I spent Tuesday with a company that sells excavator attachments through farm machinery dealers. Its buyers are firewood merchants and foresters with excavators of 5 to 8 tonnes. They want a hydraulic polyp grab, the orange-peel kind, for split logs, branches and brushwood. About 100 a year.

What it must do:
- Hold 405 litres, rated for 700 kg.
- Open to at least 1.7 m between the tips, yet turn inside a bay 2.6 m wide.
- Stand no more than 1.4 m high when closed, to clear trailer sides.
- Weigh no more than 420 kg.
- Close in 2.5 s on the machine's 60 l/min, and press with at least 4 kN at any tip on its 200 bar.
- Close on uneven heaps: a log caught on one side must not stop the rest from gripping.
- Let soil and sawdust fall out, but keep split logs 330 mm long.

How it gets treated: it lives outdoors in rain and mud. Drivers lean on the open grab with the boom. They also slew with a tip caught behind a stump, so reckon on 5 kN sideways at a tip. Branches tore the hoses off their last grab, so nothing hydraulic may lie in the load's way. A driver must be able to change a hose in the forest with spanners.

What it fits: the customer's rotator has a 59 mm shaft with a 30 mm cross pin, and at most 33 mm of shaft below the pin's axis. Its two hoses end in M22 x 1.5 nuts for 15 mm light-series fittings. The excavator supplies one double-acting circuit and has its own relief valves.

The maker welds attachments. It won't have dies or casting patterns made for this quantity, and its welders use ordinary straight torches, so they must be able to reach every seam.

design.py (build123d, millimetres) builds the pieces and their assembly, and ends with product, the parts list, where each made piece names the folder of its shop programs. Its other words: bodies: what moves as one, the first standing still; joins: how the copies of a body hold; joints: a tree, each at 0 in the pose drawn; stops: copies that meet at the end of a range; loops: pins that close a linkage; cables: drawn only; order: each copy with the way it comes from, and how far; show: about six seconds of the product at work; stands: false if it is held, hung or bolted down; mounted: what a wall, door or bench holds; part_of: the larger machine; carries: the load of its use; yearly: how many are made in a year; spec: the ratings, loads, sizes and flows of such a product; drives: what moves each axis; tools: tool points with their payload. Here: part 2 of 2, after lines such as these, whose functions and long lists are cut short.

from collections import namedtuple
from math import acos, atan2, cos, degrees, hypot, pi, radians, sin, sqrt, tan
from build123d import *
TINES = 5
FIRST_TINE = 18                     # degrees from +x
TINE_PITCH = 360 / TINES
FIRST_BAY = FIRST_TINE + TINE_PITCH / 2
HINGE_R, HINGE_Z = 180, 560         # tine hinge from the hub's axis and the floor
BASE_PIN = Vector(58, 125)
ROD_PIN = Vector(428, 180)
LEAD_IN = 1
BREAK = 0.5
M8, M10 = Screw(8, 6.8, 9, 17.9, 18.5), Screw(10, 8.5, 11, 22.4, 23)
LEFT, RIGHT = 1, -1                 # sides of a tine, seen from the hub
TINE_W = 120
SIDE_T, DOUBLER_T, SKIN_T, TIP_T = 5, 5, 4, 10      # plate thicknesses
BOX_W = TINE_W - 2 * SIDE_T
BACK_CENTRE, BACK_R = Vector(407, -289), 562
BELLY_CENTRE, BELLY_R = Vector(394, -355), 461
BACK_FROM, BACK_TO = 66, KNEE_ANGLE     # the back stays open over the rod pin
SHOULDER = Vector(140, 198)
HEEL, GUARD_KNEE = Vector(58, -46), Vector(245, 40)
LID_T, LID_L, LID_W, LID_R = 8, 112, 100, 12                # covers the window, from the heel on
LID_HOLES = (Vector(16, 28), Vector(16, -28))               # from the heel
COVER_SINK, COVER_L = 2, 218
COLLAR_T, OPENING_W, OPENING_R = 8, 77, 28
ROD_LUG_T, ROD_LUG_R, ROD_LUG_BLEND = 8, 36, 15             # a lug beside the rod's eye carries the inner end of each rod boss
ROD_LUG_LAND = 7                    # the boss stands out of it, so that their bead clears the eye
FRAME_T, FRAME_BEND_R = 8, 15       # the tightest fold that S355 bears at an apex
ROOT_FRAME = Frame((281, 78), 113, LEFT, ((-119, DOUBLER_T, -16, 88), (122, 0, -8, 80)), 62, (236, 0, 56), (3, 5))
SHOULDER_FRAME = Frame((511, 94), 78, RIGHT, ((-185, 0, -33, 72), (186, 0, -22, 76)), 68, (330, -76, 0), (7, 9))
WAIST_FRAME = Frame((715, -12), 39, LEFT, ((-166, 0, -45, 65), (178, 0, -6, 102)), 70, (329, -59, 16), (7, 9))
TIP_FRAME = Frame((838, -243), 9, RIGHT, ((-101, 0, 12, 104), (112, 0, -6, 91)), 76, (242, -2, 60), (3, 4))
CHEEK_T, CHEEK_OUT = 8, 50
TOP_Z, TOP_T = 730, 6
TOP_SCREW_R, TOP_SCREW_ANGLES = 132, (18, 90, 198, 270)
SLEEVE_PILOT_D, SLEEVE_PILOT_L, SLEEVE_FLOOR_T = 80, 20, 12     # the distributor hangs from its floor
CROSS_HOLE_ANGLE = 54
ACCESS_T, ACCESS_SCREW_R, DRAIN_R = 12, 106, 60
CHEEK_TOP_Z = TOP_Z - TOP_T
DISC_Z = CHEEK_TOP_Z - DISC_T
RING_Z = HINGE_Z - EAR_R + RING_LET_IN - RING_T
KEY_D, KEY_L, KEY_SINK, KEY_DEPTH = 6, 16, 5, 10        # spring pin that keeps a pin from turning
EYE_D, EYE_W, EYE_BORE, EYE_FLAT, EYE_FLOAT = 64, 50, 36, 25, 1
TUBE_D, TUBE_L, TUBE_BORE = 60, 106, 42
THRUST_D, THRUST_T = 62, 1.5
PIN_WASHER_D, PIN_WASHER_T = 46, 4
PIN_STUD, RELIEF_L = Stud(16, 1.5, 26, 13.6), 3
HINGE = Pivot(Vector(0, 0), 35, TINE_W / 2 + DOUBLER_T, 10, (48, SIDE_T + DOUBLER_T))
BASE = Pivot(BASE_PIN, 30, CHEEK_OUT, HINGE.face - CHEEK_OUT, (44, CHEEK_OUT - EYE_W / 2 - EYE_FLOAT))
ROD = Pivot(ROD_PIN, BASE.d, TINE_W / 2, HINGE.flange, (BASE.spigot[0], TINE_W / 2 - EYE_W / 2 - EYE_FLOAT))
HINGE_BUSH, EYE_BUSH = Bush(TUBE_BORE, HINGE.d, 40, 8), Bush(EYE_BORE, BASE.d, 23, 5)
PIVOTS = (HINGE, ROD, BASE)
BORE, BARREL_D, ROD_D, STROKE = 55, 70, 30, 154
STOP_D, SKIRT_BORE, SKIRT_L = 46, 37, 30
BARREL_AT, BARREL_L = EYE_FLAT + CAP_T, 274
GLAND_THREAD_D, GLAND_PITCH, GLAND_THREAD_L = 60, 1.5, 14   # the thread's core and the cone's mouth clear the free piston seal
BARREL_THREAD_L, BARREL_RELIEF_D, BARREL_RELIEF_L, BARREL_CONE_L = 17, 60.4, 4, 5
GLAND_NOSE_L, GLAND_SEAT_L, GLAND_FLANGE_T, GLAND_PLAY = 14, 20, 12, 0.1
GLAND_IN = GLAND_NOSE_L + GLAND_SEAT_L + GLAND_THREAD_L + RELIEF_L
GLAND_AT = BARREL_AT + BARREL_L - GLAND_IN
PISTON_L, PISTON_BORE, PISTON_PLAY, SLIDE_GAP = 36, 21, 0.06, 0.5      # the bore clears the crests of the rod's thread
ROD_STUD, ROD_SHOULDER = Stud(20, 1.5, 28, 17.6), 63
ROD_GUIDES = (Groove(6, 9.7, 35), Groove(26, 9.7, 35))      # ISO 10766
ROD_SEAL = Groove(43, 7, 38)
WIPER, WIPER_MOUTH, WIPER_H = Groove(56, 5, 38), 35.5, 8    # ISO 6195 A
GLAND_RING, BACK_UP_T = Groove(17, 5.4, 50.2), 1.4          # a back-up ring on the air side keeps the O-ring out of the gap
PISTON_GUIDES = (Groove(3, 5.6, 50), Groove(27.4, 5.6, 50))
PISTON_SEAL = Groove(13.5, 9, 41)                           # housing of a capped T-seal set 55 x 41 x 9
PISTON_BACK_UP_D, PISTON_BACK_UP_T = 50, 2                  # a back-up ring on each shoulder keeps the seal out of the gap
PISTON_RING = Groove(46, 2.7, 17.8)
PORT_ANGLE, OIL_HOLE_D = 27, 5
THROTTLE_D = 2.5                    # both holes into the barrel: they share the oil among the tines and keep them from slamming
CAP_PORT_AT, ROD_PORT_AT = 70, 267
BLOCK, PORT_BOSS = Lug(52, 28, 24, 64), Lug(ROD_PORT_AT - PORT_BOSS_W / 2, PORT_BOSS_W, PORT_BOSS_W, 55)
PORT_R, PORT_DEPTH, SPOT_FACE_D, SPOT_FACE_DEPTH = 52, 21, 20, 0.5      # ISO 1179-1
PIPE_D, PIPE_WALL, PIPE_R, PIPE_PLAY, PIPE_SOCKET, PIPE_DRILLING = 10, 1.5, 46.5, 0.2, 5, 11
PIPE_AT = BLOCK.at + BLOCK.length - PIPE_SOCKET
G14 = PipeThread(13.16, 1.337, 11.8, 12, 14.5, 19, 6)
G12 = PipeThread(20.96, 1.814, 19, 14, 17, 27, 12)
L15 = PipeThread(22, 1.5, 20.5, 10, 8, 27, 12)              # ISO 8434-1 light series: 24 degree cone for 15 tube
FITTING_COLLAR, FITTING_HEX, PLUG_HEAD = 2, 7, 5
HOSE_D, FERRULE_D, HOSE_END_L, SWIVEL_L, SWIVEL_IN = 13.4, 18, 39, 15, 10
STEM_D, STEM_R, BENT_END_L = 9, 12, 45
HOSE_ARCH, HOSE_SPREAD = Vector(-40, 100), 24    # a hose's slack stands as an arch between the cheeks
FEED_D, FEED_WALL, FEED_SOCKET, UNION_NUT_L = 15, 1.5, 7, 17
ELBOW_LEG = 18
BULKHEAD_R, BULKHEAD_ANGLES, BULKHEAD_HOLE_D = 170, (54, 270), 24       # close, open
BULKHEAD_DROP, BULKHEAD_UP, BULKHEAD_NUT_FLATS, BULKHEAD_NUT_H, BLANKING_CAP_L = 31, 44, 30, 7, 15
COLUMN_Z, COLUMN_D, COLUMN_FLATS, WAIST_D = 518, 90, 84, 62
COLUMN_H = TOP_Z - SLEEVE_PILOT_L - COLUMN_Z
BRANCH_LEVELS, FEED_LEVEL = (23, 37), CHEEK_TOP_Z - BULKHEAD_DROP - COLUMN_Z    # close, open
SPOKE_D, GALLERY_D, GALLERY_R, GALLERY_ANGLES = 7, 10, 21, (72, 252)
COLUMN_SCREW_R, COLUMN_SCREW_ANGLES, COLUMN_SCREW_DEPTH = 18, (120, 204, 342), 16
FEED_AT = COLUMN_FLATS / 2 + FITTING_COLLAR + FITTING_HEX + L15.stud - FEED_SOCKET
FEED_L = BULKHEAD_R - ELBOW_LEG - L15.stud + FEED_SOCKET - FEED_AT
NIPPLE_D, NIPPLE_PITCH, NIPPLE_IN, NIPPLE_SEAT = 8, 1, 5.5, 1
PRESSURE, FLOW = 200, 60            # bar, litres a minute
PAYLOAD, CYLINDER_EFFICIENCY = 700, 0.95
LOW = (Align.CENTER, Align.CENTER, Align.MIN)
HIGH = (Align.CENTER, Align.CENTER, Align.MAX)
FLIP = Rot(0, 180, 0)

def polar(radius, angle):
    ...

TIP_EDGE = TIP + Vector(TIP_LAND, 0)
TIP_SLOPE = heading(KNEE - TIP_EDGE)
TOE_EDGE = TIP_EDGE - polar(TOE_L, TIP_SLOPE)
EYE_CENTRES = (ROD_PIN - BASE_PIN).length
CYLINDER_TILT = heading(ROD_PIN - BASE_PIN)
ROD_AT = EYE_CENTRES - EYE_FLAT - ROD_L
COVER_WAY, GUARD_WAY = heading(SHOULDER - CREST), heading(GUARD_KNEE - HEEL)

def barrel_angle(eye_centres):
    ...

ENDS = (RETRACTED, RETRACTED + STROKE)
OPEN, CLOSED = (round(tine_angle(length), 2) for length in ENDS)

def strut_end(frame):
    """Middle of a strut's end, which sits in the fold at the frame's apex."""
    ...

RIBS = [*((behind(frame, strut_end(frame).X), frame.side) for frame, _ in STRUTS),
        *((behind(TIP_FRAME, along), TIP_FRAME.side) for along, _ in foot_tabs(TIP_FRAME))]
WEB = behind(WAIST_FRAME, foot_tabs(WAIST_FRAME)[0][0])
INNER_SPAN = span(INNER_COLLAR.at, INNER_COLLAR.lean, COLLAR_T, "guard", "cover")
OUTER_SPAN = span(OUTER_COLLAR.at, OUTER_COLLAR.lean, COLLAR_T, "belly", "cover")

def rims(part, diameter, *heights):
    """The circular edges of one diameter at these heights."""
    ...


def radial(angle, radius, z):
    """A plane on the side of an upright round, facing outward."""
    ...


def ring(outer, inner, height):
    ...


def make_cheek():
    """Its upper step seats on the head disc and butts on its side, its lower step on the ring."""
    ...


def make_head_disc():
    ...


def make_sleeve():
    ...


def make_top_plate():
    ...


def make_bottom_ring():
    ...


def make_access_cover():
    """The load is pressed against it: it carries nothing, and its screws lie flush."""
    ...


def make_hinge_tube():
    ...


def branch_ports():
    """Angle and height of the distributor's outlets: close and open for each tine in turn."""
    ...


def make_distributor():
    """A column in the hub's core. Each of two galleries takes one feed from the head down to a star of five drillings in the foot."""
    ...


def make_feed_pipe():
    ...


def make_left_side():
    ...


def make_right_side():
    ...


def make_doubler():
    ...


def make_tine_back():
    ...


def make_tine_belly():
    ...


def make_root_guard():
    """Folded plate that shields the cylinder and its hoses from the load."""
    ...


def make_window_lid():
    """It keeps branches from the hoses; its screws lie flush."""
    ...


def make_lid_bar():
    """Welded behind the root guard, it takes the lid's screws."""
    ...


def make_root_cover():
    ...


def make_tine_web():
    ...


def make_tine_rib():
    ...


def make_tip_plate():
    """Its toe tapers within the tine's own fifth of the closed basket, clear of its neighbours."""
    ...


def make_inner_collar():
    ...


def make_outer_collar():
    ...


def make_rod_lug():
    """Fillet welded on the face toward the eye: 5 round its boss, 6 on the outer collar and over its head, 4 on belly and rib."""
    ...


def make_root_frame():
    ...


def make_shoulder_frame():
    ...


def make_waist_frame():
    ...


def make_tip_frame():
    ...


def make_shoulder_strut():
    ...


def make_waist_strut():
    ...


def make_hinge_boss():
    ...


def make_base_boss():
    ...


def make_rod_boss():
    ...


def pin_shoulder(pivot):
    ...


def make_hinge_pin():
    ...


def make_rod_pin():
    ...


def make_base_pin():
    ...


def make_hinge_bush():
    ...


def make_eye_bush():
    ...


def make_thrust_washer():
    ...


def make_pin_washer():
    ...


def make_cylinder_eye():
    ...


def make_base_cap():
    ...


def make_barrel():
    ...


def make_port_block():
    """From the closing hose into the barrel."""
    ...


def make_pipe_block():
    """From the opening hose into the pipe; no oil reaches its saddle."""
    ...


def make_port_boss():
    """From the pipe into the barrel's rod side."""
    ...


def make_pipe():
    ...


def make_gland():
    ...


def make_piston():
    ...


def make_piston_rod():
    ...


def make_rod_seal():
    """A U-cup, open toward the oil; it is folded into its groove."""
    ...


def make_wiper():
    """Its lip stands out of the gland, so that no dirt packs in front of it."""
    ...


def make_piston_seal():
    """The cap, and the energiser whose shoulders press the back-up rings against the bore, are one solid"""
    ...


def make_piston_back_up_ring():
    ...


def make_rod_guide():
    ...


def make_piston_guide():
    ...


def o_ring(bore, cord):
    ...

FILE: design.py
def make_gland_o_ring():
    return o_ring(50, 3)


def make_back_up_ring():
    return ring(BORE, GLAND_RING.d, BACK_UP_T)


def make_piston_o_ring():
    return o_ring(18, 2)


def hexagon(flats, height):
    """A spanner hexagon on z = 0, its corners turned off."""
    corner = flats / sqrt(3)
    drop = (corner - flats / 2) * tan(radians(30))
    with BuildPart() as part:
        with BuildSketch(Plane.XZ):
            Polygon((0, 0), (0.48 * flats, 0), (corner + 0.1, drop), (corner + 0.1, height - drop), (0.48 * flats, height), (0, height), align=None)
        revolve(axis=Axis.Z)
        with BuildSketch():
            RegularPolygon(corner, 6)
        extrude(amount=height, mode=Mode.INTERSECT)
    return part.part


def nylon_insert_nut(stud, flats, body, collar, height):
    with BuildPart() as nut:
        add(hexagon(flats, body))
        Cylinder(collar / 2, height, align=LOW)
        fillet(rims(nut, collar, height), stud.d / 10)
        Hole(stud.d / 2)
    return nut.part


def make_lock_nut():
    return nylon_insert_nut(PIN_STUD, flats=24, body=14.8, collar=22.6, height=19.6)


def make_piston_nut():
    return nylon_insert_nut(ROD_STUD, flats=30, body=18, collar=28, height=24)


def countersunk_screw(d, length, head, key):
    with BuildPart() as screw:
        with BuildSketch(Plane.XZ):
            Polygon((0, 0), (0, -length), (0.4 * d, -length), (d / 2, 0.1 * d - length), (d / 2, (d - head) / 2), (head / 2, 0), align=None)
        revolve(axis=Axis.Z)
        with BuildSketch():
            RegularPolygon(key / 2, 6, major_radius=False)
        extrude(amount=-0.44 * d, mode=Mode.SUBTRACT)
    return screw.part


def make_access_screw():
    return countersunk_screw(M10.d, length=25, head=M10.head, key=6)


def make_distributor_screw():
    return countersunk_screw(M8.d, length=25, head=M8.head, key=5)


def make_top_screw():
    with BuildPart() as screw:
        with BuildSketch(Plane.XZ):
            with BuildLine():
                Polyline((3, 4.4), (0, 4.4), (0, -14), (3.4, -14), (4, -13.4), (4, 0), (7, 0), (7, 0.7))
                RadiusArc((7, 0.7), (3, 4.4), -8)
            make_face()
        revolve(axis=Axis.Z)
        with BuildSketch(Plane.XY.offset(4.4)):
            RegularPolygon(5 / 2, 6, major_radius=False)
        extrude(amount=-2.6, mode=Mode.SUBTRACT)
    return screw.part


def make_spring_pin():
    """As it sits in its drilled hole, to which it is sprung from 6.5 across"""
    with BuildPart() as part:
        add(ring(KEY_D, 3.6, KEY_L))
        chamfer(rims(part, KEY_D, 0, KEY_L), BREAK)
        Box(KEY_D, BREAK, KEY_L, align=(Align.MIN, Align.CENTER, Align.MIN), mode=Mode.SUBTRACT)
    return part.part


def make_grease_nipple():
    with BuildPart() as nipple:
        with BuildSketch(Plane.XZ):
            Polygon((0, -NIPPLE_IN), (NIPPLE_D / 2, -NIPPLE_IN), (NIPPLE_D / 2, 3), (2.3, 5), (2.3, 6), (3.25, 7), (3.25, 8), (2, 9.5), (0, 9.5), align=None)
        revolve(axis=Axis.Z)
        add(hexagon(9, 3))
    return nipple.part


def stud_fitting(stud, end, socket=0):
    """Its collar seals on z = 0; the cone in its other end is drawn as a plain socket"""
    top = FITTING_COLLAR + FITTING_HEX + end.stud
    with BuildPart() as part:
        Cylinder(stud.d / 2, stud.stud, align=HIGH)
        Cylinder(0.48 * stud.flats, FITTING_COLLAR, align=LOW)
        with Locations((0, 0, FITTING_COLLAR)):
            add(hexagon(stud.flats, FITTING_HEX))
        Cylinder(end.d / 2, top, align=LOW)
        Hole(stud.bore / 2)
        if socket:
            with Locations((0, 0, top)):
                Hole(socket / 2, FEED_SOCKET)
    return part.part


def make_hose_adapter():
    return stud_fitting(G14, G14)


def make_feed_coupling():
    return stud_fitting(G12, L15, FEED_D + PIPE_PLAY)


def make_gallery_plug():
    with BuildPart() as plug:
        Cylinder(G14.d / 2, G14.stud, align=HIGH)
        Cylinder(G14.flats / 2, PLUG_HEAD, align=LOW)
        with BuildSketch(Plane.XY.offset(PLUG_HEAD)):
            RegularPolygon(6 / 2, 6, major_radius=False)
        extrude(amount=-7, mode=Mode.SUBTRACT)
    return plug.part


def make_union_nut():
    """With its cutting ring as one solid"""
    with BuildPart() as nut:
        add(hexagon(L15.flats, UNION_NUT_L))
        Cylinder(L15.d / 2, L15.tapped, align=LOW, mode=Mode.SUBTRACT)
        Hole(FEED_D / 2)
    return nut.part


def make_bulkhead_elbow():
    """The stud, for the rotator's hose, points down from z = 0, the pipe's leg along +x."""
    leg = ELBOW_LEG + L15.stud
    with BuildPart() as part:
        add(hexagon(L15.flats, FITTING_HEX))
        with Locations((0, 0, -BULKHEAD_UP)):
            Cylinder(L15.d / 2, BULKHEAD_UP + BULKHEAD_DROP, align=LOW)
        with Locations((0, 0, BULKHEAD_DROP)):
            Box(L15.d + 1, L15.d + 1, L15.d + 1)
        with Locations(radial(0, leg, BULKHEAD_DROP)):
            Cylinder(L15.d / 2, leg, align=HIGH)
            Cylinder(L15.bore / 2, leg + L15.bore / 2, align=HIGH, mode=Mode.SUBTRACT)
            Cylinder((FEED_D + PIPE_PLAY) / 2, FEED_SOCKET, align=HIGH, mode=Mode.SUBTRACT)
        with Locations((0, 0, -BULKHEAD_UP)):
            Cylinder(L15.bore / 2 + BREAK, BULKHEAD_UP + BULKHEAD_DROP + L15.bore / 2 + BREAK, align=LOW, mode=Mode.SUBTRACT)
    return part.part


def make_bulkhead_nut():
    with BuildPart() as nut:
        add(hexagon(BULKHEAD_NUT_FLATS, BULKHEAD_NUT_H))
        Hole(L15.d / 2)
    return nut.part


def make_blanking_cap():
    with BuildPart() as cap:
        add(hexagon(L15.flats, BLANKING_CAP_L))
        Cylinder(L15.bore / 2, BLANKING_CAP_L + 4, align=LOW)
        fillet(rims(cap, L15.bore, BLANKING_CAP_L + 4), 2)
        Cylinder(L15.d / 2, L15.tapped, align=LOW, mode=Mode.SUBTRACT)
    return cap.part


def swivel_nut():
    """Nut, tail and crimped ferrule of a hose end are one solid, without the sealing cone"""
    with BuildPart() as nut:
        add(hexagon(G14.flats, SWIVEL_L))
        Cylinder(G14.d / 2, SWIVEL_IN, align=LOW, mode=Mode.SUBTRACT)
        Hole(G14.bore / 2)
    return nut.part


def ferrule(length):
    with BuildPart() as part:
        add(ring(FERRULE_D, G14.bore, length))
        chamfer(rims(part, FERRULE_D, length), LEAD_IN)
    return part.part


def make_straight_hose_end():
    with BuildPart() as part:
        add(swivel_nut())
        with Locations((0, 0, SWIVEL_L)):
            add(ferrule(HOSE_END_L - SWIVEL_L))
    return part.part


def make_bent_hose_end():
    with BuildPart() as part:
        add(swivel_nut())
        with BuildSketch(Plane.XY.offset(SWIVEL_L)):
            Circle(STEM_D / 2)
            Circle(G14.bore / 2, mode=Mode.SUBTRACT)
        revolve(axis=Axis((STEM_R, 0, SWIVEL_L), (0, 1, 0)), revolution_arc=90)
        with Locations(radial(0, STEM_R, SWIVEL_L + STEM_R)):
            add(ferrule(BENT_END_L - STEM_R))
    return part.part


# ---------------------------------------------------------------- places
STATIONS = [Rot(0, 0, FIRST_TINE + k * TINE_PITCH) * Pos(HINGE_R, 0, HINGE_Z) * Rot(90, 0, 0) for k in range(TINES)]
CYLINDER = Plane(BASE_PIN, x_dir=polar(1, CYLINDER_TILT - 90), z_dir=polar(1, CYLINDER_TILT)).location
BASE_EYE = Pos(BASE_PIN) * Rot(0, 0, CYLINDER_TILT)
ROD_EYE = Pos(ROD_PIN) * Rot(0, 0, CYLINDER_TILT) * FLIP
GLAND = CYLINDER * Pos(0, 0, GLAND_AT)
PISTON_ROD = CYLINDER * Pos(0, 0, ROD_AT)
PISTON = PISTON_ROD * Pos(0, 0, ROD_SHOULDER - PISTON_L)


def each_tine(*places):
    return [station * place for station in STATIONS for place in places]


def plate_pair(outside, thickness):
    return each_tine(Pos(0, 0, outside - thickness), Pos(0, 0, -outside))


def both_ends(place, out):
    return place * Pos(0, 0, out), place * FLIP * Pos(0, 0, out)


def across(start, way):
    """A cross plate that runs from start at this heading, its thickness to the left."""
    return Plane(start, x_dir=polar(1, way), z_dir=polar(1, way + 90)).location


def standing(plate, thickness, side=LEFT):
    """A rib, web or collar in its span, turned so that its tab is toward this side."""
    return across(plate.foot, plate.lean) * Rot(0 if side == LEFT else 180, 0, 0) * Pos(0, 0, -thickness / 2)


def on_barrel(lug, side):
    return CYLINDER * Rot(0, 0, side * PORT_ANGLE) * Pos(0, 0, lug.at)


def on_side(frame):
    return Plane((*frame.seat, -frame.side * TINE_W / 2), x_dir=polar(frame.side, frame.lean - 90), z_dir=polar(1, frame.lean)).location


def in_frame(frame):
    return on_side(frame) * Plane.YZ.offset(strut_end(frame).X - FRAME_T / 2).location


def in_groove(groove):
    return Pos(0, 0, groove.at + groove.width / 2)


ON_ADAPTER = Pos(0, 0, FITTING_COLLAR + FITTING_HEX + G14.stud - SWIVEL_IN)
CYLINDER_PORTS = each_tine(*(on_barrel(BLOCK, side) * Pos(PORT_R, 0, SPOT_FACE_DEPTH) * FLIP * Rot(0, 0, 30) for side in (RIGHT, LEFT)))
BRANCH_PORTS = [radial(angle, COLUMN_FLATS / 2, COLUMN_Z + level).location for angle, level in branch_ports()]
BENT_ENDS, STRAIGHT_ENDS = ([p * ON_ADAPTER for p in ports] for ports in (BRANCH_PORTS, CYLINDER_PORTS))
FEEDS = [radial(a, 0, COLUMN_Z + FEED_LEVEL).location for a in BULKHEAD_ANGLES]
FEED_PIPES = [p * Pos(0, 0, FEED_AT) for p in FEEDS]
UNION_NUTS = [p * Pos(0, 0, FEED_L / 2) * turn * Pos(0, 0, FEED_SOCKET - L15.tapped - FEED_L / 2) * Rot(0, 0, 30)
              for p in FEED_PIPES for turn in (Pos(), FLIP)]
BULKHEADS = [Rot(0, 0, a) * Pos(BULKHEAD_R, 0, CHEEK_TOP_Z) for a in BULKHEAD_ANGLES]
NIPPLES = (each_tine(radial(270, TUBE_D / 2 - NIPPLE_SEAT, 0).location)
           + [p for eye in (BASE_EYE, ROD_EYE) for p in each_tine(eye * radial(90, EYE_D / 2 - NIPPLE_SEAT, 0).location)])
PIN_ENDS = [p for pivot in PIVOTS for p in each_tine(*both_ends(Pos(pivot.at), pin_shoulder(pivot)))]
KEYS = [p for pivot in PIVOTS
        for p in each_tine(Pos(pivot.at) * FLIP * radial(90, pivot.d / 2 - KEY_DEPTH, pivot.face + pivot.flange - KEY_SINK).location)]
ON_GUARD = across(HEEL, GUARD_WAY)
LID_SCREWS = each_tine(*(ON_GUARD * Pos(p.X, p.Y, (M10.countersink - M10.head) / 2 - LID_T) * FLIP for p in LID_HOLES))
ACCESS_SCREWS = [Pos(0, 0, RING_Z - ACCESS_T + (M10.countersink - M10.head) / 2) * p * FLIP for p in PolarLocations(ACCESS_SCREW_R, TINES, FIRST_BAY)]
COLUMN_SCREWS = [Rot(0, 0, a) * Pos(COLUMN_SCREW_R, 0, COLUMN_Z + COLUMN_H + SLEEVE_FLOOR_T - (M8.countersink - M8.head) / 2) for a in COLUMN_SCREW_ANGLES]


def at(places, piece):
    return [place * piece for place in places]


if __name__ == "__main__":
    assembly = Compound(children=[
        Pos(0, 0, DISC_Z) * make_head_disc(),  # Head disc-1
        Pos(0, 0, TOP_Z) * Rot(0, 0, CROSS_HOLE_ANGLE) * make_sleeve(),  # Sleeve-1
        *at(plate_pair(CHEEK_OUT, CHEEK_T), make_cheek()),  # Cheek
        Pos(0, 0, RING_Z) * make_bottom_ring(),  # Bottom ring-1
        *at(STATIONS, make_hinge_tube()),  # Hinge tube
        *at(each_tine(*both_ends(Pos(BASE.at), BASE.face)), make_base_boss()),  # Base boss
        *at(each_tine(*both_ends(Pos(HINGE.at), TUBE_L / 2 - HINGE_BUSH.length)), make_hinge_bush()),  # Hinge bush
        Pos(0, 0, CHEEK_TOP_Z) * make_top_plate(),  # Top plate-1
        *at([Rot(0, 0, a) * Pos(TOP_SCREW_R, 0, TOP_Z) for a in TOP_SCREW_ANGLES], make_top_screw()),  # Top screw
        Pos(0, 0, RING_Z - ACCESS_T) * make_access_cover(),  # Access cover-1
        *at(LID_SCREWS + ACCESS_SCREWS, make_access_screw()),  # Access screw

        *at(each_tine(Pos(0, 0, BOX_W / 2)), make_right_side()),  # Right side
        *at(each_tine(Pos(0, 0, -TINE_W / 2)), make_left_side()),  # Left side
        *at(plate_pair(HINGE.face, DOUBLER_T), make_doubler()),  # Doubler
        *at(each_tine(Pos(BACK_CENTRE) * Rot(0, 0, BACK_TO)), make_tine_back()),  # Tine back
        *at(each_tine(Pos(BELLY_CENTRE)), make_tine_belly()),  # Tine belly
        *at(STATIONS, make_root_guard()),  # Root guard
        *at(each_tine(ON_GUARD * Pos(0, 0, -LID_T)), make_window_lid()),  # Window lid
        *at(each_tine(ON_GUARD * Pos(LID_HOLES[0].X, 0, SKIN_T)), make_lid_bar()),  # Lid bar
        *at(each_tine(across(SHOULDER - polar(COVER_L, COVER_WAY), COVER_WAY) * Pos(0, 0, COVER_SINK)), make_root_cover()),  # Root cover
        *at(each_tine(standing(INNER_SPAN, COLLAR_T)), make_inner_collar()),  # Inner collar
        *at(each_tine(standing(OUTER_SPAN, COLLAR_T)), make_outer_collar()),  # Outer collar
        *at(each_tine(standing(WEB, SKIN_T, WAIST_FRAME.side)), make_tine_web()),  # Tine web
        *at([p for rib, side in RIBS for p in each_tine(standing(rib, SKIN_T, side))], make_tine_rib()),  # Tine rib
        *at(each_tine(across(TIP_EDGE, TIP_SLOPE)), make_tip_plate()),  # Tip plate
        *at(each_tine(*both_ends(Pos(HINGE.at), HINGE.face)), make_hinge_boss()),  # Hinge boss
        *at(each_tine(*both_ends(Pos(ROD.at), ROD.face)), make_rod_boss()),  # Rod boss
        *at(plate_pair(ROD.face - ROD.spigot[1] + ROD_LUG_LAND + ROD_LUG_T, ROD_LUG_T), make_rod_lug()),  # Rod lug
        *at(each_tine(on_side(ROOT_FRAME)), make_root_frame()),  # Root frame
        *at(each_tine(on_side(SHOULDER_FRAME)), make_shoulder_frame()),  # Shoulder frame
        *at(each_tine(on_side(WAIST_FRAME)), make_waist_frame()),  # Waist frame
        *at(each_tine(on_side(TIP_FRAME)), make_tip_frame()),  # Tip frame
        *at(each_tine(in_frame(SHOULDER_FRAME)), make_shoulder_strut()),  # Shoulder strut
        *at(each_tine(in_frame(WAIST_FRAME)), make_waist_strut()),  # Waist strut

        *at(each_tine(Pos(HINGE.at) * FLIP), make_hinge_pin()),  # Hinge pin
        *at(each_tine(Pos(ROD.at) * FLIP), make_rod_pin()),  # Rod pin
        *at(each_tine(Pos(BASE.at) * FLIP), make_base_pin()),  # Base pin
        *at(KEYS, make_spring_pin()),  # Spring pin
        *at(plate_pair(TUBE_L / 2 + THRUST_T, THRUST_T), make_thrust_washer()),  # Thrust washer
        *at(PIN_ENDS, make_pin_washer()),  # Pin washer
        *at([p * Pos(0, 0, PIN_WASHER_T) * Rot(0, 0, 30) for p in PIN_ENDS], make_lock_nut()),  # Lock nut
        *at(NIPPLES, make_grease_nipple()),  # Grease nipple

        *at(each_tine(CYLINDER * Pos(0, 0, BARREL_AT)), make_barrel()),  # Barrel
        *at(each_tine(CYLINDER * Pos(0, 0, EYE_FLAT)), make_base_cap()),  # Base cap
        *at(each_tine(BASE_EYE) + each_tine(ROD_EYE), make_cylinder_eye()),  # Cylinder eye
        *at([p for pivot in (BASE, ROD) for p in each_tine(*both_ends(Pos(pivot.at), EYE_W / 2 - EYE_BUSH.length))], make_eye_bush()),  # Eye bush
        *at(each_tine(on_barrel(BLOCK, RIGHT)), make_port_block()),  # Port block
        *at(each_tine(on_barrel(BLOCK, LEFT)), make_pipe_block()),  # Pipe block
        *at(each_tine(CYLINDER * Pos(polar(PIPE_R, PORT_ANGLE)) * Pos(0, 0, PIPE_AT)), make_pipe()),  # Pipe
        *at(each_tine(on_barrel(PORT_BOSS, LEFT)), make_port_boss()),  # Port boss
        *at(each_tine(GLAND), make_gland()),  # Gland
        *at(each_tine(*(GLAND * Pos(0, 0, g.at) for g in ROD_GUIDES)), make_rod_guide()),  # Rod guide
        *at(each_tine(GLAND * in_groove(ROD_SEAL)), make_rod_seal()),  # Rod seal
        *at(each_tine(GLAND * in_groove(WIPER)), make_wiper()),  # Wiper
        *at(each_tine(GLAND * in_groove(GLAND_RING) * Pos(0, 0, -BACK_UP_T / 2)), make_gland_o_ring()),  # Gland O-ring
        *at(each_tine(GLAND * Pos(0, 0, GLAND_RING.at + GLAND_RING.width - BACK_UP_T)), make_back_up_ring()),  # Back-up ring
        *at(each_tine(PISTON_ROD), make_piston_rod()),  # Piston rod
        *at(each_tine(PISTON_ROD * in_groove(PISTON_RING)), make_piston_o_ring()),  # Piston O-ring
        *at(each_tine(PISTON), make_piston()),  # Piston
        *at(each_tine(*(PISTON * Pos(0, 0, g.at) for g in PISTON_GUIDES)), make_piston_guide()),  # Piston guide
        *at(each_tine(PISTON * in_groove(PISTON_SEAL)), make_piston_seal()),  # Piston seal
        *at(each_tine(*both_ends(PISTON * in_groove(PISTON_SEAL), PISTON_SEAL.width / 2 - PISTON_BACK_UP_T)), make_piston_back_up_ring()),  # Piston back-up ring
        *at(each_tine(PISTON * FLIP), make_piston_nut()),  # Piston nut

        Pos(0, 0, COLUMN_Z) * make_distributor(),  # Distributor-1
        *at(COLUMN_SCREWS, make_distributor_screw()),  # Distributor screw
        *at([Rot(0, 0, a) * Pos(GALLERY_R, 0, COLUMN_Z) * FLIP for a in GALLERY_ANGLES], make_gallery_plug()),  # Gallery plug
        *at(BRANCH_PORTS + CYLINDER_PORTS, make_hose_adapter()),  # Hose adapter
        *at(BENT_ENDS, make_bent_hose_end()),  # Bent hose end
        *at(STRAIGHT_ENDS, make_straight_hose_end()),  # Straight hose end
        *at([p * Pos(0, 0, COLUMN_FLATS / 2) * Rot(0, 0, 30) for p in FEEDS], make_feed_coupling()),  # Feed coupling
        *at(FEED_PIPES, make_feed_pipe()),  # Feed pipe
        *at(UNION_NUTS, make_union_nut()),  # Union nut
        *at([p * FLIP for p in BULKHEADS], make_bulkhead_elbow()),  # Bulkhead elbow
        *at([p * Pos(0, 0, TOP_T) for p in BULKHEADS], make_bulkhead_nut()),  # Bulkhead nut
        *at([p * Pos(0, 0, BULKHEAD_UP - L15.tapped) for p in BULKHEADS], make_blanking_cap()),  # Blanking cap
    ])


# ---------------------------------------------------------------- product
PAINT, ZINC = "#35373c paint", "zinc steel"
S355, S235, WEAR = "structural steel S355", "mild steel S235", "wear steel 450 HB"
UP, DOWN = [0, 0, 1], [0, 0, -1]
TRAVEL = [round(length - EYE_CENTRES, 2) for length in ENDS]
PISTON_AREA = pi * BORE ** 2 / 4
PUSH = PRESSURE / 10 * PISTON_AREA

THRUST = round(PUSH * CYLINDER_EFFICIENCY, -3)
ROD_SPEED = FLOW * 1e6 / 60 / TINES / PISTON_AREA
EVERY = range(TINES)


def made(names, material, finish, **more):
    return {name: {"folder": name.lower().replace(" ", "_"), "material": material, "finish": finish, **more}
            for name in ([names] if isinstance(names, str) else names)}


def thread(male, d, pitch, start, end):
    start, end = ([0, 0, p] if isinstance(p, (int, float)) else p for p in (start, end))
    return {"male": male, "d": d, "pitch": pitch, "from": start, "to": end}


def fitting(name, grams, male, *threads):
    return {"bought": name, "material": "steel", "finish": ZINC, "grams": grams,
            "threads": [thread(male, line.d, line.pitch, start, end) for line, start, end in threads]}


def stud_threads(stud, end):
    return (stud, 0, -stud.stud), (end, FITTING_COLLAR + FITTING_HEX, FITTING_COLLAR + FITTING_HEX + end.stud)


def one(name, k, row=0):
    """The copy of a piece at tine k; a piece that serves in several places has a row of five for each."""
    return f"{name}-{row * TINES + k + 1}"


def two(name, k, row=0):
    return [f"{name}-{2 * (row * TINES + k) + n}" for n in (1, 2)]


def all_of(name, count):
    return [f"{name}-{n + 1}" for n in range(count)]


def point(place, *local):
    return [round(v, 3) for v in (place * Pos(*local)).position]


def way(place, *local):
    return [round(v, 6) for v in (place * Pos(*local)).position - place.position]


def put(copies, direction=None, travel=0):
    step = {"put": [copies] if isinstance(copies, str) else copies}
    return {**step, "from": direction, "travel": travel} if direction else step


SKINS = ("Tine belly", "Root guard", "Tip plate", "Tine back", "Root cover")
FRAMES = (("Shoulder strut", 0), ("Shoulder frame", 0), ("Tip frame", 0), ("Waist strut", 1), ("Waist frame", 1), ("Root frame", 1))
PINS = ("Hinge pin", "Rod pin", "Base pin")


def sides(k):
    return [one("Right side", k), one("Left side", k)]


def ribs(k):
    return [one("Tine rib", k, row) for row in range(len(RIBS))]


def diaphragms(k):
    return [*(one(n, k) for n in ("Inner collar", "Outer collar", "Tine web")), *ribs(k)]


def bodies(k):
    pins = [c for row in (0, 1) for c in (one(PINS[row], k), one("Spring pin", k, row), *two("Pin washer", k, row), *two("Lock nut", k, row))]
    return {
        f"tine {k + 1}": [*sides(k), *(c for n in ("Doubler", "Hinge boss", "Rod boss", "Rod lug") for c in two(n, k)),
                          *(one(n, k) for n in SKINS), *diaphragms(k), *(one(n, k) for n, _ in FRAMES),
                          one("Window lid", k), one("Lid bar", k), *two("Access screw", k), *pins],
        f"barrel {k + 1}": [*(one(n, k) for n in ("Barrel", "Base cap", "Cylinder eye", "Port block", "Pipe block", "Pipe", "Port boss",
                                                  "Gland", "Rod seal", "Wiper", "Gland O-ring", "Back-up ring")),
                            *(c for n in ("Eye bush", "Rod guide", "Straight hose end") for c in two(n, k)),
                            *two("Hose adapter", k, 1), one("Grease nipple", k, 1)],
        f"rod {k + 1}": [*(one(n, k) for n in ("Piston rod", "Piston", "Piston seal", "Piston O-ring", "Piston nut")), *two("Piston guide", k),
                         *two("Piston back-up ring", k), one("Cylinder eye", k, 1), *two("Eye bush", k, 1), one("Grease nipple", k, 2)],
    }


def joins(k):
    """MAG welds throughout; the cylinder's pipe is silver-brazed into its sockets by torch; bushes and spring pins are pressed in."""
    doublers = two("Doubler", k)
    welds = [*((cheek, other) for cheek in two("Cheek", k) for other in ("Head disc-1", "Bottom ring-1", one("Hinge tube", k))),
             *zip(two("Base boss", k), two("Cheek", k)), (two("Cheek", k)[1], two("Cheek", (k + 1) % TINES)[0]),
             *((plate, side) for plate in (*(one(n, k) for n in SKINS), *diaphragms(k)) for side in sides(k)),
             *((rib, one("Tine belly", k)) for rib in ribs(k)),
             *zip(doublers, sides(k)), *zip(two("Hinge boss", k), doublers), *zip(two("Rod boss", k), sides(k)),
             *zip(two("Rod lug", k), two("Rod boss", k)),
             *((lug, plate) for lug in two("Rod lug", k) for plate in (one("Outer collar", k), one("Tine belly", k), ribs(k)[0])),
             *((one(n, k), sides(k)[side]) for n, side in FRAMES), (one("Root frame", k), doublers[1]),
             *((one(a, k), one(b, k)) for a, b in (("Shoulder strut", "Shoulder frame"), ("Waist strut", "Waist frame"),
                                                   ("Root guard", "Tine belly"), ("Lid bar", "Root guard"), ("Tip plate", "Tine belly"), ("Tine back", "Tip plate"),
                                                   ("Tine web", "Tine belly"), ("Tine back", "Tine web"),
                                                   ("Inner collar", "Root guard"), ("Inner collar", "Root cover"),
                                                   ("Outer collar", "Tine belly"), ("Outer collar", "Root cover"),
                                                   ("Base cap", "Barrel"), ("Cylinder eye", "Base cap"),
                                                   ("Port block", "Barrel"), ("Pipe block", "Barrel"), ("Port boss", "Barrel"))),
             (one("Cylinder eye", k, 1), one("Piston rod", k))]
    presses = [*((b, one("Hinge tube", k)) for b in two("Hinge bush", k)),
               *((b, one("Cylinder eye", k, row)) for row in (0, 1) for b in two("Eye bush", k, row)),
               *((one("Spring pin", k, row), one(name, k)) for row, name in enumerate(PINS))]
    brazes = [(one("Pipe", k), one(lug, k)) for lug in ("Pipe block", "Port boss")]
    return [[a, b, kind] for kind, pairs in (("weld", welds), ("solder", brazes), ("press", presses)) for a, b in pairs]


def joints(k):
    station, n = STATIONS[k], k + 1
    hinge = {"type": "hinge", "on": "hub", "axis": way(station, 0, 0, -1)}
    return [{"name": f"tine {n}", **hinge, "moves": f"tine {n}", "at": point(station, HINGE.at), "range": [OPEN, CLOSED]},
            {"name": f"swing {n}", **hinge, "moves": f"barrel {n}", "at": point(station, BASE.at), "range": [round(barrel_angle(e), 2) for e in ENDS]},
            {"name": f"stroke {n}", "type": "slide", "on": f"barrel {n}", "moves": f"rod {n}", "at": point(station * GLAND, 0, 0, 0),
             "axis": way(station * CYLINDER, 0, 0, 1), "range": TRAVEL}]


def stops(k):
    seat, gland = [two("Doubler", k)[0], two("Base boss", k)[0]], [one("Piston", k), one("Gland", k)]
    return [{"joint": f"stroke {k + 1}", "at": end, "between": pair} for end, pair in zip(TRAVEL, (seat, gland))]


def from_both_sides(name, k, travel, row=0):
    return [put(copy, way(STATIONS[k], 0, 0, side), travel) for copy, side in zip(two(name, k, row), (1, -1))]


def hub_steps():
    steps = [put("Head disc-1"), put("Sleeve-1", UP, 40)]
    for k in EVERY:
        steps += [{"group": f"bracket {k + 1}", "steps": [put(one("Hinge tube", k)), *from_both_sides("Cheek", k, 40), *from_both_sides("Base boss", k, 50)]},
                  put(f"@bracket {k + 1}", way(STATIONS[k], 1, 0, 0), 300)]
    return steps + [put("Bottom ring-1", DOWN, 40), *(s for k in EVERY for s in from_both_sides("Hinge bush", k, 50))]


def tine_steps(k):
    """Rod boss and lug are welded all round while each side lies flat, the lug on a spacer; a mandrel keeps the two bosses in line.
    Diaphragms and lugs are welded in while the box is open along its back, which then closes on them."""
    station = STATIONS[k]
    ways = [way(station, 0, 0, side) for side in (1, -1)]
    right, left = ([put(side), put(rod_boss, out, 60), put(lug, inward, 40)]
                   for side, rod_boss, lug, out, inward in zip(sides(k), two("Rod boss", k), two("Rod lug", k), ways, reversed(ways)))
    lids = (("Tip plate", TIP_SLOPE - 90), ("Tine back", (BACK_FROM + BACK_TO) / 2), ("Root cover", COVER_WAY - 90))
    return [*right, *(put(plate, ways[1], 130) for plate in (one("Tine belly", k), one("Root guard", k), one("Lid bar", k), *diaphragms(k))),
            {"group": f"left side {k + 1}", "steps": left}, put(f"@left side {k + 1}", ways[1], 40),
            *(put(one(n, k), way(station, polar(1, out)), 150) for n, out in lids),
            *from_both_sides("Doubler", k, 40), *from_both_sides("Hinge boss", k, 40),
            *(put(one(n, k), ways[side], 350) for n, side in FRAMES)]


def cylinder_steps(k):
    place, n = STATIONS[k] * CYLINDER, k + 1
    out, back = way(place, 0, 0, 1), way(place, 0, 0, -1)
    return [
        {"group": f"gland {n}", "steps": [put(one("Gland", k)), put(one("Rod seal", k), out, 40), {"put": two("Rod guide", k), "in_place": "wound"},
                                          put(one("Wiper", k), out, 30), put(one("Back-up ring", k), back, 50), put(one("Gland O-ring", k), back, 50)]},
        {"group": f"piston {n}", "steps": [put(one("Piston", k)), put(one("Piston seal", k), back, 40),
                                           *(put(copy, end, 40) for copy, end in zip(two("Piston back-up ring", k), (out, back))),
                                           {"put": two("Piston guide", k), "in_place": "wound"}]},
        {"group": f"rod set {n}", "steps": [put(one("Piston rod", k)), put(one("Cylinder eye", k, 1), out, 30), *from_both_sides("Eye bush", k, 40, 1),
                                            put(f"@gland {n}", back, 300), put(one("Piston O-ring", k), back, 70), put(f"@piston {n}", back, 80),
                                            put(one("Piston nut", k), back, 40)]},
        # Port block and port boss are welded all round on the bare barrel, before the pipe covers their seams; then the barrel is honed.
        {"group": f"cylinder {n}", "steps": [put(one("Barrel", k)), put(one("Port block", k), way(place, polar(1, -PORT_ANGLE)), 50),
                                             put(one("Port boss", k), way(place, polar(1, PORT_ANGLE)), 50),
                                             put(one("Pipe", k), back, 240), put(one("Pipe block", k), back, 60),
                                             put(one("Base cap", k), back, 50), put(one("Cylinder eye", k), back, 30), *from_both_sides("Eye bush", k, 40),
                                             put(f"@rod set {n}", out, 300), put(two("Hose adapter", k, 1), back, 110),
                                             put(two("Straight hose end", k), back, 90)]},
    ]


def pin_steps(k, row):
    name, station = one(PINS[row], k), STATIONS[k]
    group, stud = f"{PINS[row].lower()} {k + 1}", PIN_STUD.length + 1
    return [{"group": group, "steps": [put(name), put(one("Spring pin", k, row), way(station, 0, 1, 0), 30)]},
            put(f"@{group}", way(station, 0, 0, -1), 2 * pin_shoulder(PIVOTS[row]) + stud),
            *from_both_sides("Pin washer", k, stud, row), *from_both_sides("Lock nut", k, stud, row)]


def plumbing_steps():
    """With the distributor fixed in the bare hub: a crowfoot reaches the pipes' nuts from the bays, a spanner the hoses' through the ring."""
    outward = [way(p, 0, 0, 1) for p in FEEDS]
    bench = [put("Distributor-1"), put(all_of("Gallery plug", 2), DOWN, 30),
             *(put(f"Feed coupling-{n + 1}", out, 30) for n, out in enumerate(outward)),
             *(put(f"Hose adapter-{n + 1}", way(p, 0, 0, 1), 30) for n, p in enumerate(BRANCH_PORTS))]
    steps = [{"group": "distributor", "steps": bench}, put("@distributor", DOWN, 220), put(all_of("Distributor screw", 3), UP, 100)]
    for n, (place, out) in enumerate(zip(FEEDS, outward)):
        nuts = [put(nut, way(place, 0, 0, end), 30) for nut, end in zip(two("Union nut", n), (-1, 1))]
        steps += [{"group": f"feed {n + 1}", "steps": [put(f"Feed pipe-{n + 1}"), *nuts]}, put(f"@feed {n + 1}", out, 250),
                  put(f"Bulkhead elbow-{n + 1}", out, 150)]
    for n, (place, (_, level)) in enumerate(zip(BENT_ENDS, branch_ports())):    # each hose comes in over its hinge tube
        rise = HINGE_Z + TUBE_D / 2 + G14.flats - COLUMN_Z - level
        steps.append({"put": [f"Bent hose end-{n + 1}"], "path": [way(place, 0, 0, SWIVEL_IN + 1), [0, 0, rise], way(STATIONS[n // 2], 250, 0, 0)]})
    return steps


def order():
    steps = hub_steps() + plumbing_steps()
    for k in EVERY:
        steps += [*cylinder_steps(k), put(f"@cylinder {k + 1}", way(STATIONS[k] * CYLINDER, 0, 0, 1), 150), *pin_steps(k, 2)]
    for k in EVERY:     # a tine slides over its cylinder, which already hangs on the hub
        steps += [{"group": f"tine box {k + 1}", "steps": tine_steps(k)}, put(f"@tine box {k + 1}", way(STATIONS[k] * CYLINDER, 0, 0, 1), 560),
                  put(two("Thrust washer", k), DOWN, 100), *pin_steps(k, 0), *pin_steps(k, 1),
                  *(put(copies, way(STATIONS[k], polar(1, GUARD_WAY - 90)), 40) for copies in (one("Window lid", k), two("Access screw", k)))]
    return steps + [*(put(f"Grease nipple-{n + 1}", way(p, 0, 0, 1), 80) for n, p in enumerate(NIPPLES)),
                    put("Top plate-1", UP, 130), put(all_of("Top screw", len(TOP_SCREW_ANGLES)), UP, 30),
                    put(all_of("Bulkhead nut", 2), UP, 60), put(all_of("Blanking cap", 2), UP, 30),
                    put("Access cover-1", DOWN, 40), put([one("Access screw", k, 2) for k in EVERY], DOWN, 40)]


def hose(n):
    station, side, start, end = STATIONS[n // 2], (1, -1)[n % 2], BENT_ENDS[n], STRAIGHT_ENDS[n]
    return {"d": HOSE_D, "finish": "black rubber",
            "through": [["hub", point(start, BENT_END_L, 0, SWIVEL_L + STEM_R), way(start, 1, 0, 0)],
                        ["hub", point(station, HOSE_ARCH + Vector(0, 0, side * HOSE_SPREAD)), way(station, 1, 0, 0)],
                        [f"barrel {n // 2 + 1}", point(end, 0, 0, HOSE_END_L), way(end, 0, 0, -1)]]}


def flow(bore, inlet, outlet):
    return {"of": "hydraulic oil", "bar": PRESSURE, "in": inlet, "out": outlet, "bore": bore}


def strokes(*travels):
    return {f"stroke {k + 1}": travels[k % len(travels)] for k in EVERY}


product = {
    "name": "Five-tine polyp grab, 405 litres",
    "yearly": 100,
    "pieces": {
        **made(("Head disc", "Sleeve", "Cheek", "Bottom ring", "Hinge tube", "Base boss", "Top plate", "Access cover",
                "Right side", "Left side", "Doubler", "Tine back", "Root cover", "Inner collar", "Outer collar", "Tine web", "Tine rib",
                "Window lid", "Lid bar", "Hinge boss", "Rod boss", *dict(FRAMES), "Base cap", "Cylinder eye", "Port block", "Pipe block", "Port boss"), S355, PAINT),
        **made(("Tine belly", "Root guard", "Tip plate"), WEAR, PAINT),
        **made("Pipe", S235, PAINT),
        **made("Feed pipe", S235, ZINC),
        **made(PINS, "alloy steel 42CrMo4", "blackened steel"),     # bar quenched and tempered to 750 MPa yield; phosphated
        **made("Pin washer", S355, PAINT),
        **made("Thrust washer", "phosphor bronze", "bronze"),
        **made("Hinge bush", "phosphor bronze", "bronze"),
        **made("Eye bush", "phosphor bronze", "bronze"),
        **made("Barrel", S355, PAINT, threads=[thread(False, GLAND_THREAD_D, GLAND_PITCH, BARREL_L, BARREL_L - BARREL_THREAD_L)]),
        # The glands and all screws go in with thread locker, which no join names
        **made("Gland", "steel C45", ZINC, threads=[thread(True, GLAND_THREAD_D, GLAND_PITCH, GLAND_NOSE_L + GLAND_SEAT_L, GLAND_IN - RELIEF_L)]),
        **made("Piston", "steel C45", "steel"),
        **made("Piston rod", "steel C45", "chrome"),
        **made("Distributor", S355, ZINC),
        **made("Rod lug", S355, PAINT),
        "Top screw": {"bought": "ISO7380 M8x14", "finish": "blackened steel"},
        "Access screw": {"bought": "ISO10642 M10x25"},
        "Distributor screw": {"bought": "ISO10642 M8x25"},
        "Lock nut": {"bought": "ISO10511 M16x1.5", "finish": "blackened steel"},
        "Piston nut": {"bought": "ISO10511 M20x1.5"},
        "Spring pin": {"bought": "slotted spring pin ISO 8752 6x16", "material": "spring steel", "finish": "blackened steel", "grams": 2},
        "Grease nipple": {"bought": "grease nipple DIN 71412 A M8x1", "material": "steel", "finish": ZINC, "grams": 4,
                          "threads": [thread(True, NIPPLE_D, NIPPLE_PITCH, 0, -NIPPLE_IN)]},
        "Rod seal": {"bought": "U-cup lip seal ring 30x38x6.3 polyurethane, 400 bar", "material": "TPU", "finish": "blue plastic", "grams": 3},
        "Wiper": {"bought": "wiper seal 30x38x5/8 NBR", "material": "rubber NBR", "finish": "black rubber", "grams": 2},
        "Piston seal": {"bought": "double-acting piston seal 55x41x9 polyurethane on an NBR energiser, 400 bar", "material": "TPU", "finish": "blue plastic", "grams": 7.5},
        "Piston back-up ring": {"bought": "back-up ring 50x55x2 polyurethane 55 Shore D, 400 bar", "material": "TPU", "finish": "blue plastic", "grams": 1},
        "Rod guide": {"bought": "guide band 9.5x2.5, bronze-filled PTFE tape", "material": "PTFE", "finish": "brown plastic", "grams": 7},
        "Piston guide": {"bought": "guide band 5.4x2.5, bronze-filled PTFE tape", "material": "PTFE", "finish": "brown plastic", "grams": 7},
        "Gland O-ring": {"bought": "ORING 50x3", "material": "rubber NBR"},
        "Back-up ring": {"bought": "back-up ring 50.2x55x1.4 polyurethane 55 Shore D, 400 bar", "material": "TPU", "finish": "blue plastic", "grams": 0.7},
        "Piston O-ring": {"bought": "O-ring 18x2 NBR 90 Shore A", "material": "rubber NBR", "finish": "black rubber", "grams": 0.3},
        "Hose adapter": fitting("hydraulic adapter G1/4 with captive seal", 35, True, *stud_threads(G14, G14)),
        "Feed coupling": fitting("hydraulic stud coupling 15L G1/2 with captive seal", 65, True, *stud_threads(G12, L15)),
        "Gallery plug": fitting("hydraulic blanking plug G1/4 with captive seal", 20, True, (G14, 0, -G14.stud)),
        "Union nut": fitting("union nut 15L with cutting ring", 45, False, (L15, 0, L15.tapped)),
        "Bulkhead elbow": fitting("hydraulic bulkhead elbow 15L", 210, True, (L15, 0, -BULKHEAD_UP),
                                  (L15, [ELBOW_LEG, 0, BULKHEAD_DROP], [ELBOW_LEG + L15.stud, 0, BULKHEAD_DROP])),
        "Bulkhead nut": fitting("bulkhead lock nut M22x1.5", 22, False, (L15, 0, BULKHEAD_NUT_H)),
        "Blanking cap": fitting("hydraulic blanking cap 15L", 55, False, (L15, 0, L15.tapped)),
        "Bent hose end": fitting("crimped 90 degree hose end DN6 with swivel nut G1/4", 65, False, (G14, 0, SWIVEL_IN)),
        "Straight hose end": fitting("crimped hose end DN6 with swivel nut G1/4", 50, False, (G14, 0, SWIVEL_IN)),
    },
    "bodies": {"hub": ["Head disc-1"], **{name: copies for k in EVERY for name, copies in bodies(k).items()}},
    # Welds are drawn without their beads, and their grooves unfilled
    "joins": [["Sleeve-1", "Head disc-1", "weld"], *(j for k in EVERY for j in joins(k))],
    "joints": [j for k in EVERY for j in joints(k)],
    "loops": [{"between": [f"rod {k + 1}", f"tine {k + 1}"], "at": point(STATIONS[k], ROD.at), "axis": way(STATIONS[k], 0, 0, -1)} for k in EVERY],
    "stops": [s for k in EVERY for s in stops(k)],
    # 200 bar closes with 45 kN, or 4.7 to 6.0 kN m at the hinge, after friction; 60 l/min swings all five tines their 68 degrees in 1.8 s.
    # The ratings are those of closing: a cylinder opens with 32 kN at 120 mm/s
    "drives": [{"joint": f"stroke {k + 1}", "by": [one("Barrel", k), one("Piston", k)], "rated": THRUST, "peak": THRUST, "speed": round(ROD_SPEED)}
               for k in EVERY],
    "tools": [{"on": one("Tip plate", k), "at": point(STATIONS[k], TOE_EDGE), "payload_kg": PAYLOAD / TINES} for k in EVERY],
    # Supply: the excavator's double-acting circuit, 200 bar and 60 l/min, at the two bulkhead elbows; nothing is electric.
    # Close: rear bulkhead, feed pipe, gallery, lower star, five hoses, port blocks, piston sides.
    # Open: front bulkhead, feed pipe, gallery, upper star, five hoses, pipe blocks, pipes, port bosses, rod sides.
    # The blanking caps come off for the rotator's hoses. The excavator's spring-centred valve and port reliefs hold and protect the tines.
    # Hoses are DN6 SAE 100R16 for 345 bar, which bends to a radius of 50.
    # A hose (213 free, in a woven sleeve) follows its barrel; its crest is given as a point of the hub
    "cables": [hose(n) for n in range(2 * TINES)],
    # Each hose is bought with its two ends crimped on; the order puts these ends one by one
    "order": order(),
    "show": [{"move": strokes(TRAVEL[1]), "seconds": 2},
             {"move": strokes(TRAVEL[0]), "seconds": 1.5},
             {"move": strokes(116, 108, 120, 110, 118), "seconds": 1.5},    # each tine settles on the load
             {"move": strokes(0), "seconds": 1.2}],
    "carries": [{"on": all_of("Tine belly", TINES), "newtons": round(PAYLOAD * 9.81)}],
    # At work it hangs from the rotator's shaft and cross pin; parked open, it stands on its five tips
    "stands": False,
    "mounted": ["Sleeve-1"],
    "part_of": "excavator",
    "spec": {"grams": 384000,
             "mates": [[copy, "M22x1.5"] for copy in all_of("Bulkhead elbow", 2)],
             "work": [{"drive": "stroke 1", "by": "fluid", "out": "tine 1", "travel": int(CLOSED - OPEN), "newtons": 4.6e6, "rated": THRUST}],
             "loads": [{"in": copy, "bar": PRESSURE} for copy in ("Barrel-1", "Pipe-1", "Port block-1", "Pipe block-1", "Port boss-1",
                                                                  "Distributor-1", "Feed pipe-1")],
             "flows": [*(flow(OIL_HOLE_D, point(BULKHEADS[n], 0, 0, 0), point(BENT_ENDS[n], 0, 0, SWIVEL_L)) for n in (0, 1)),
                       *(flow(THROTTLE_D, point(end, 0, 0, HOSE_END_L - 5), point(STATIONS[0] * CYLINDER * Rot(0, 0, angle), STOP_D / 2, 0, room))
                         for end, angle, room in ((STRAIGHT_ENDS[1], PORT_ANGLE, GLAND_AT - 4), (STRAIGHT_ENDS[0], -PORT_ANGLE, CAP_PORT_AT + 4)))]},
}
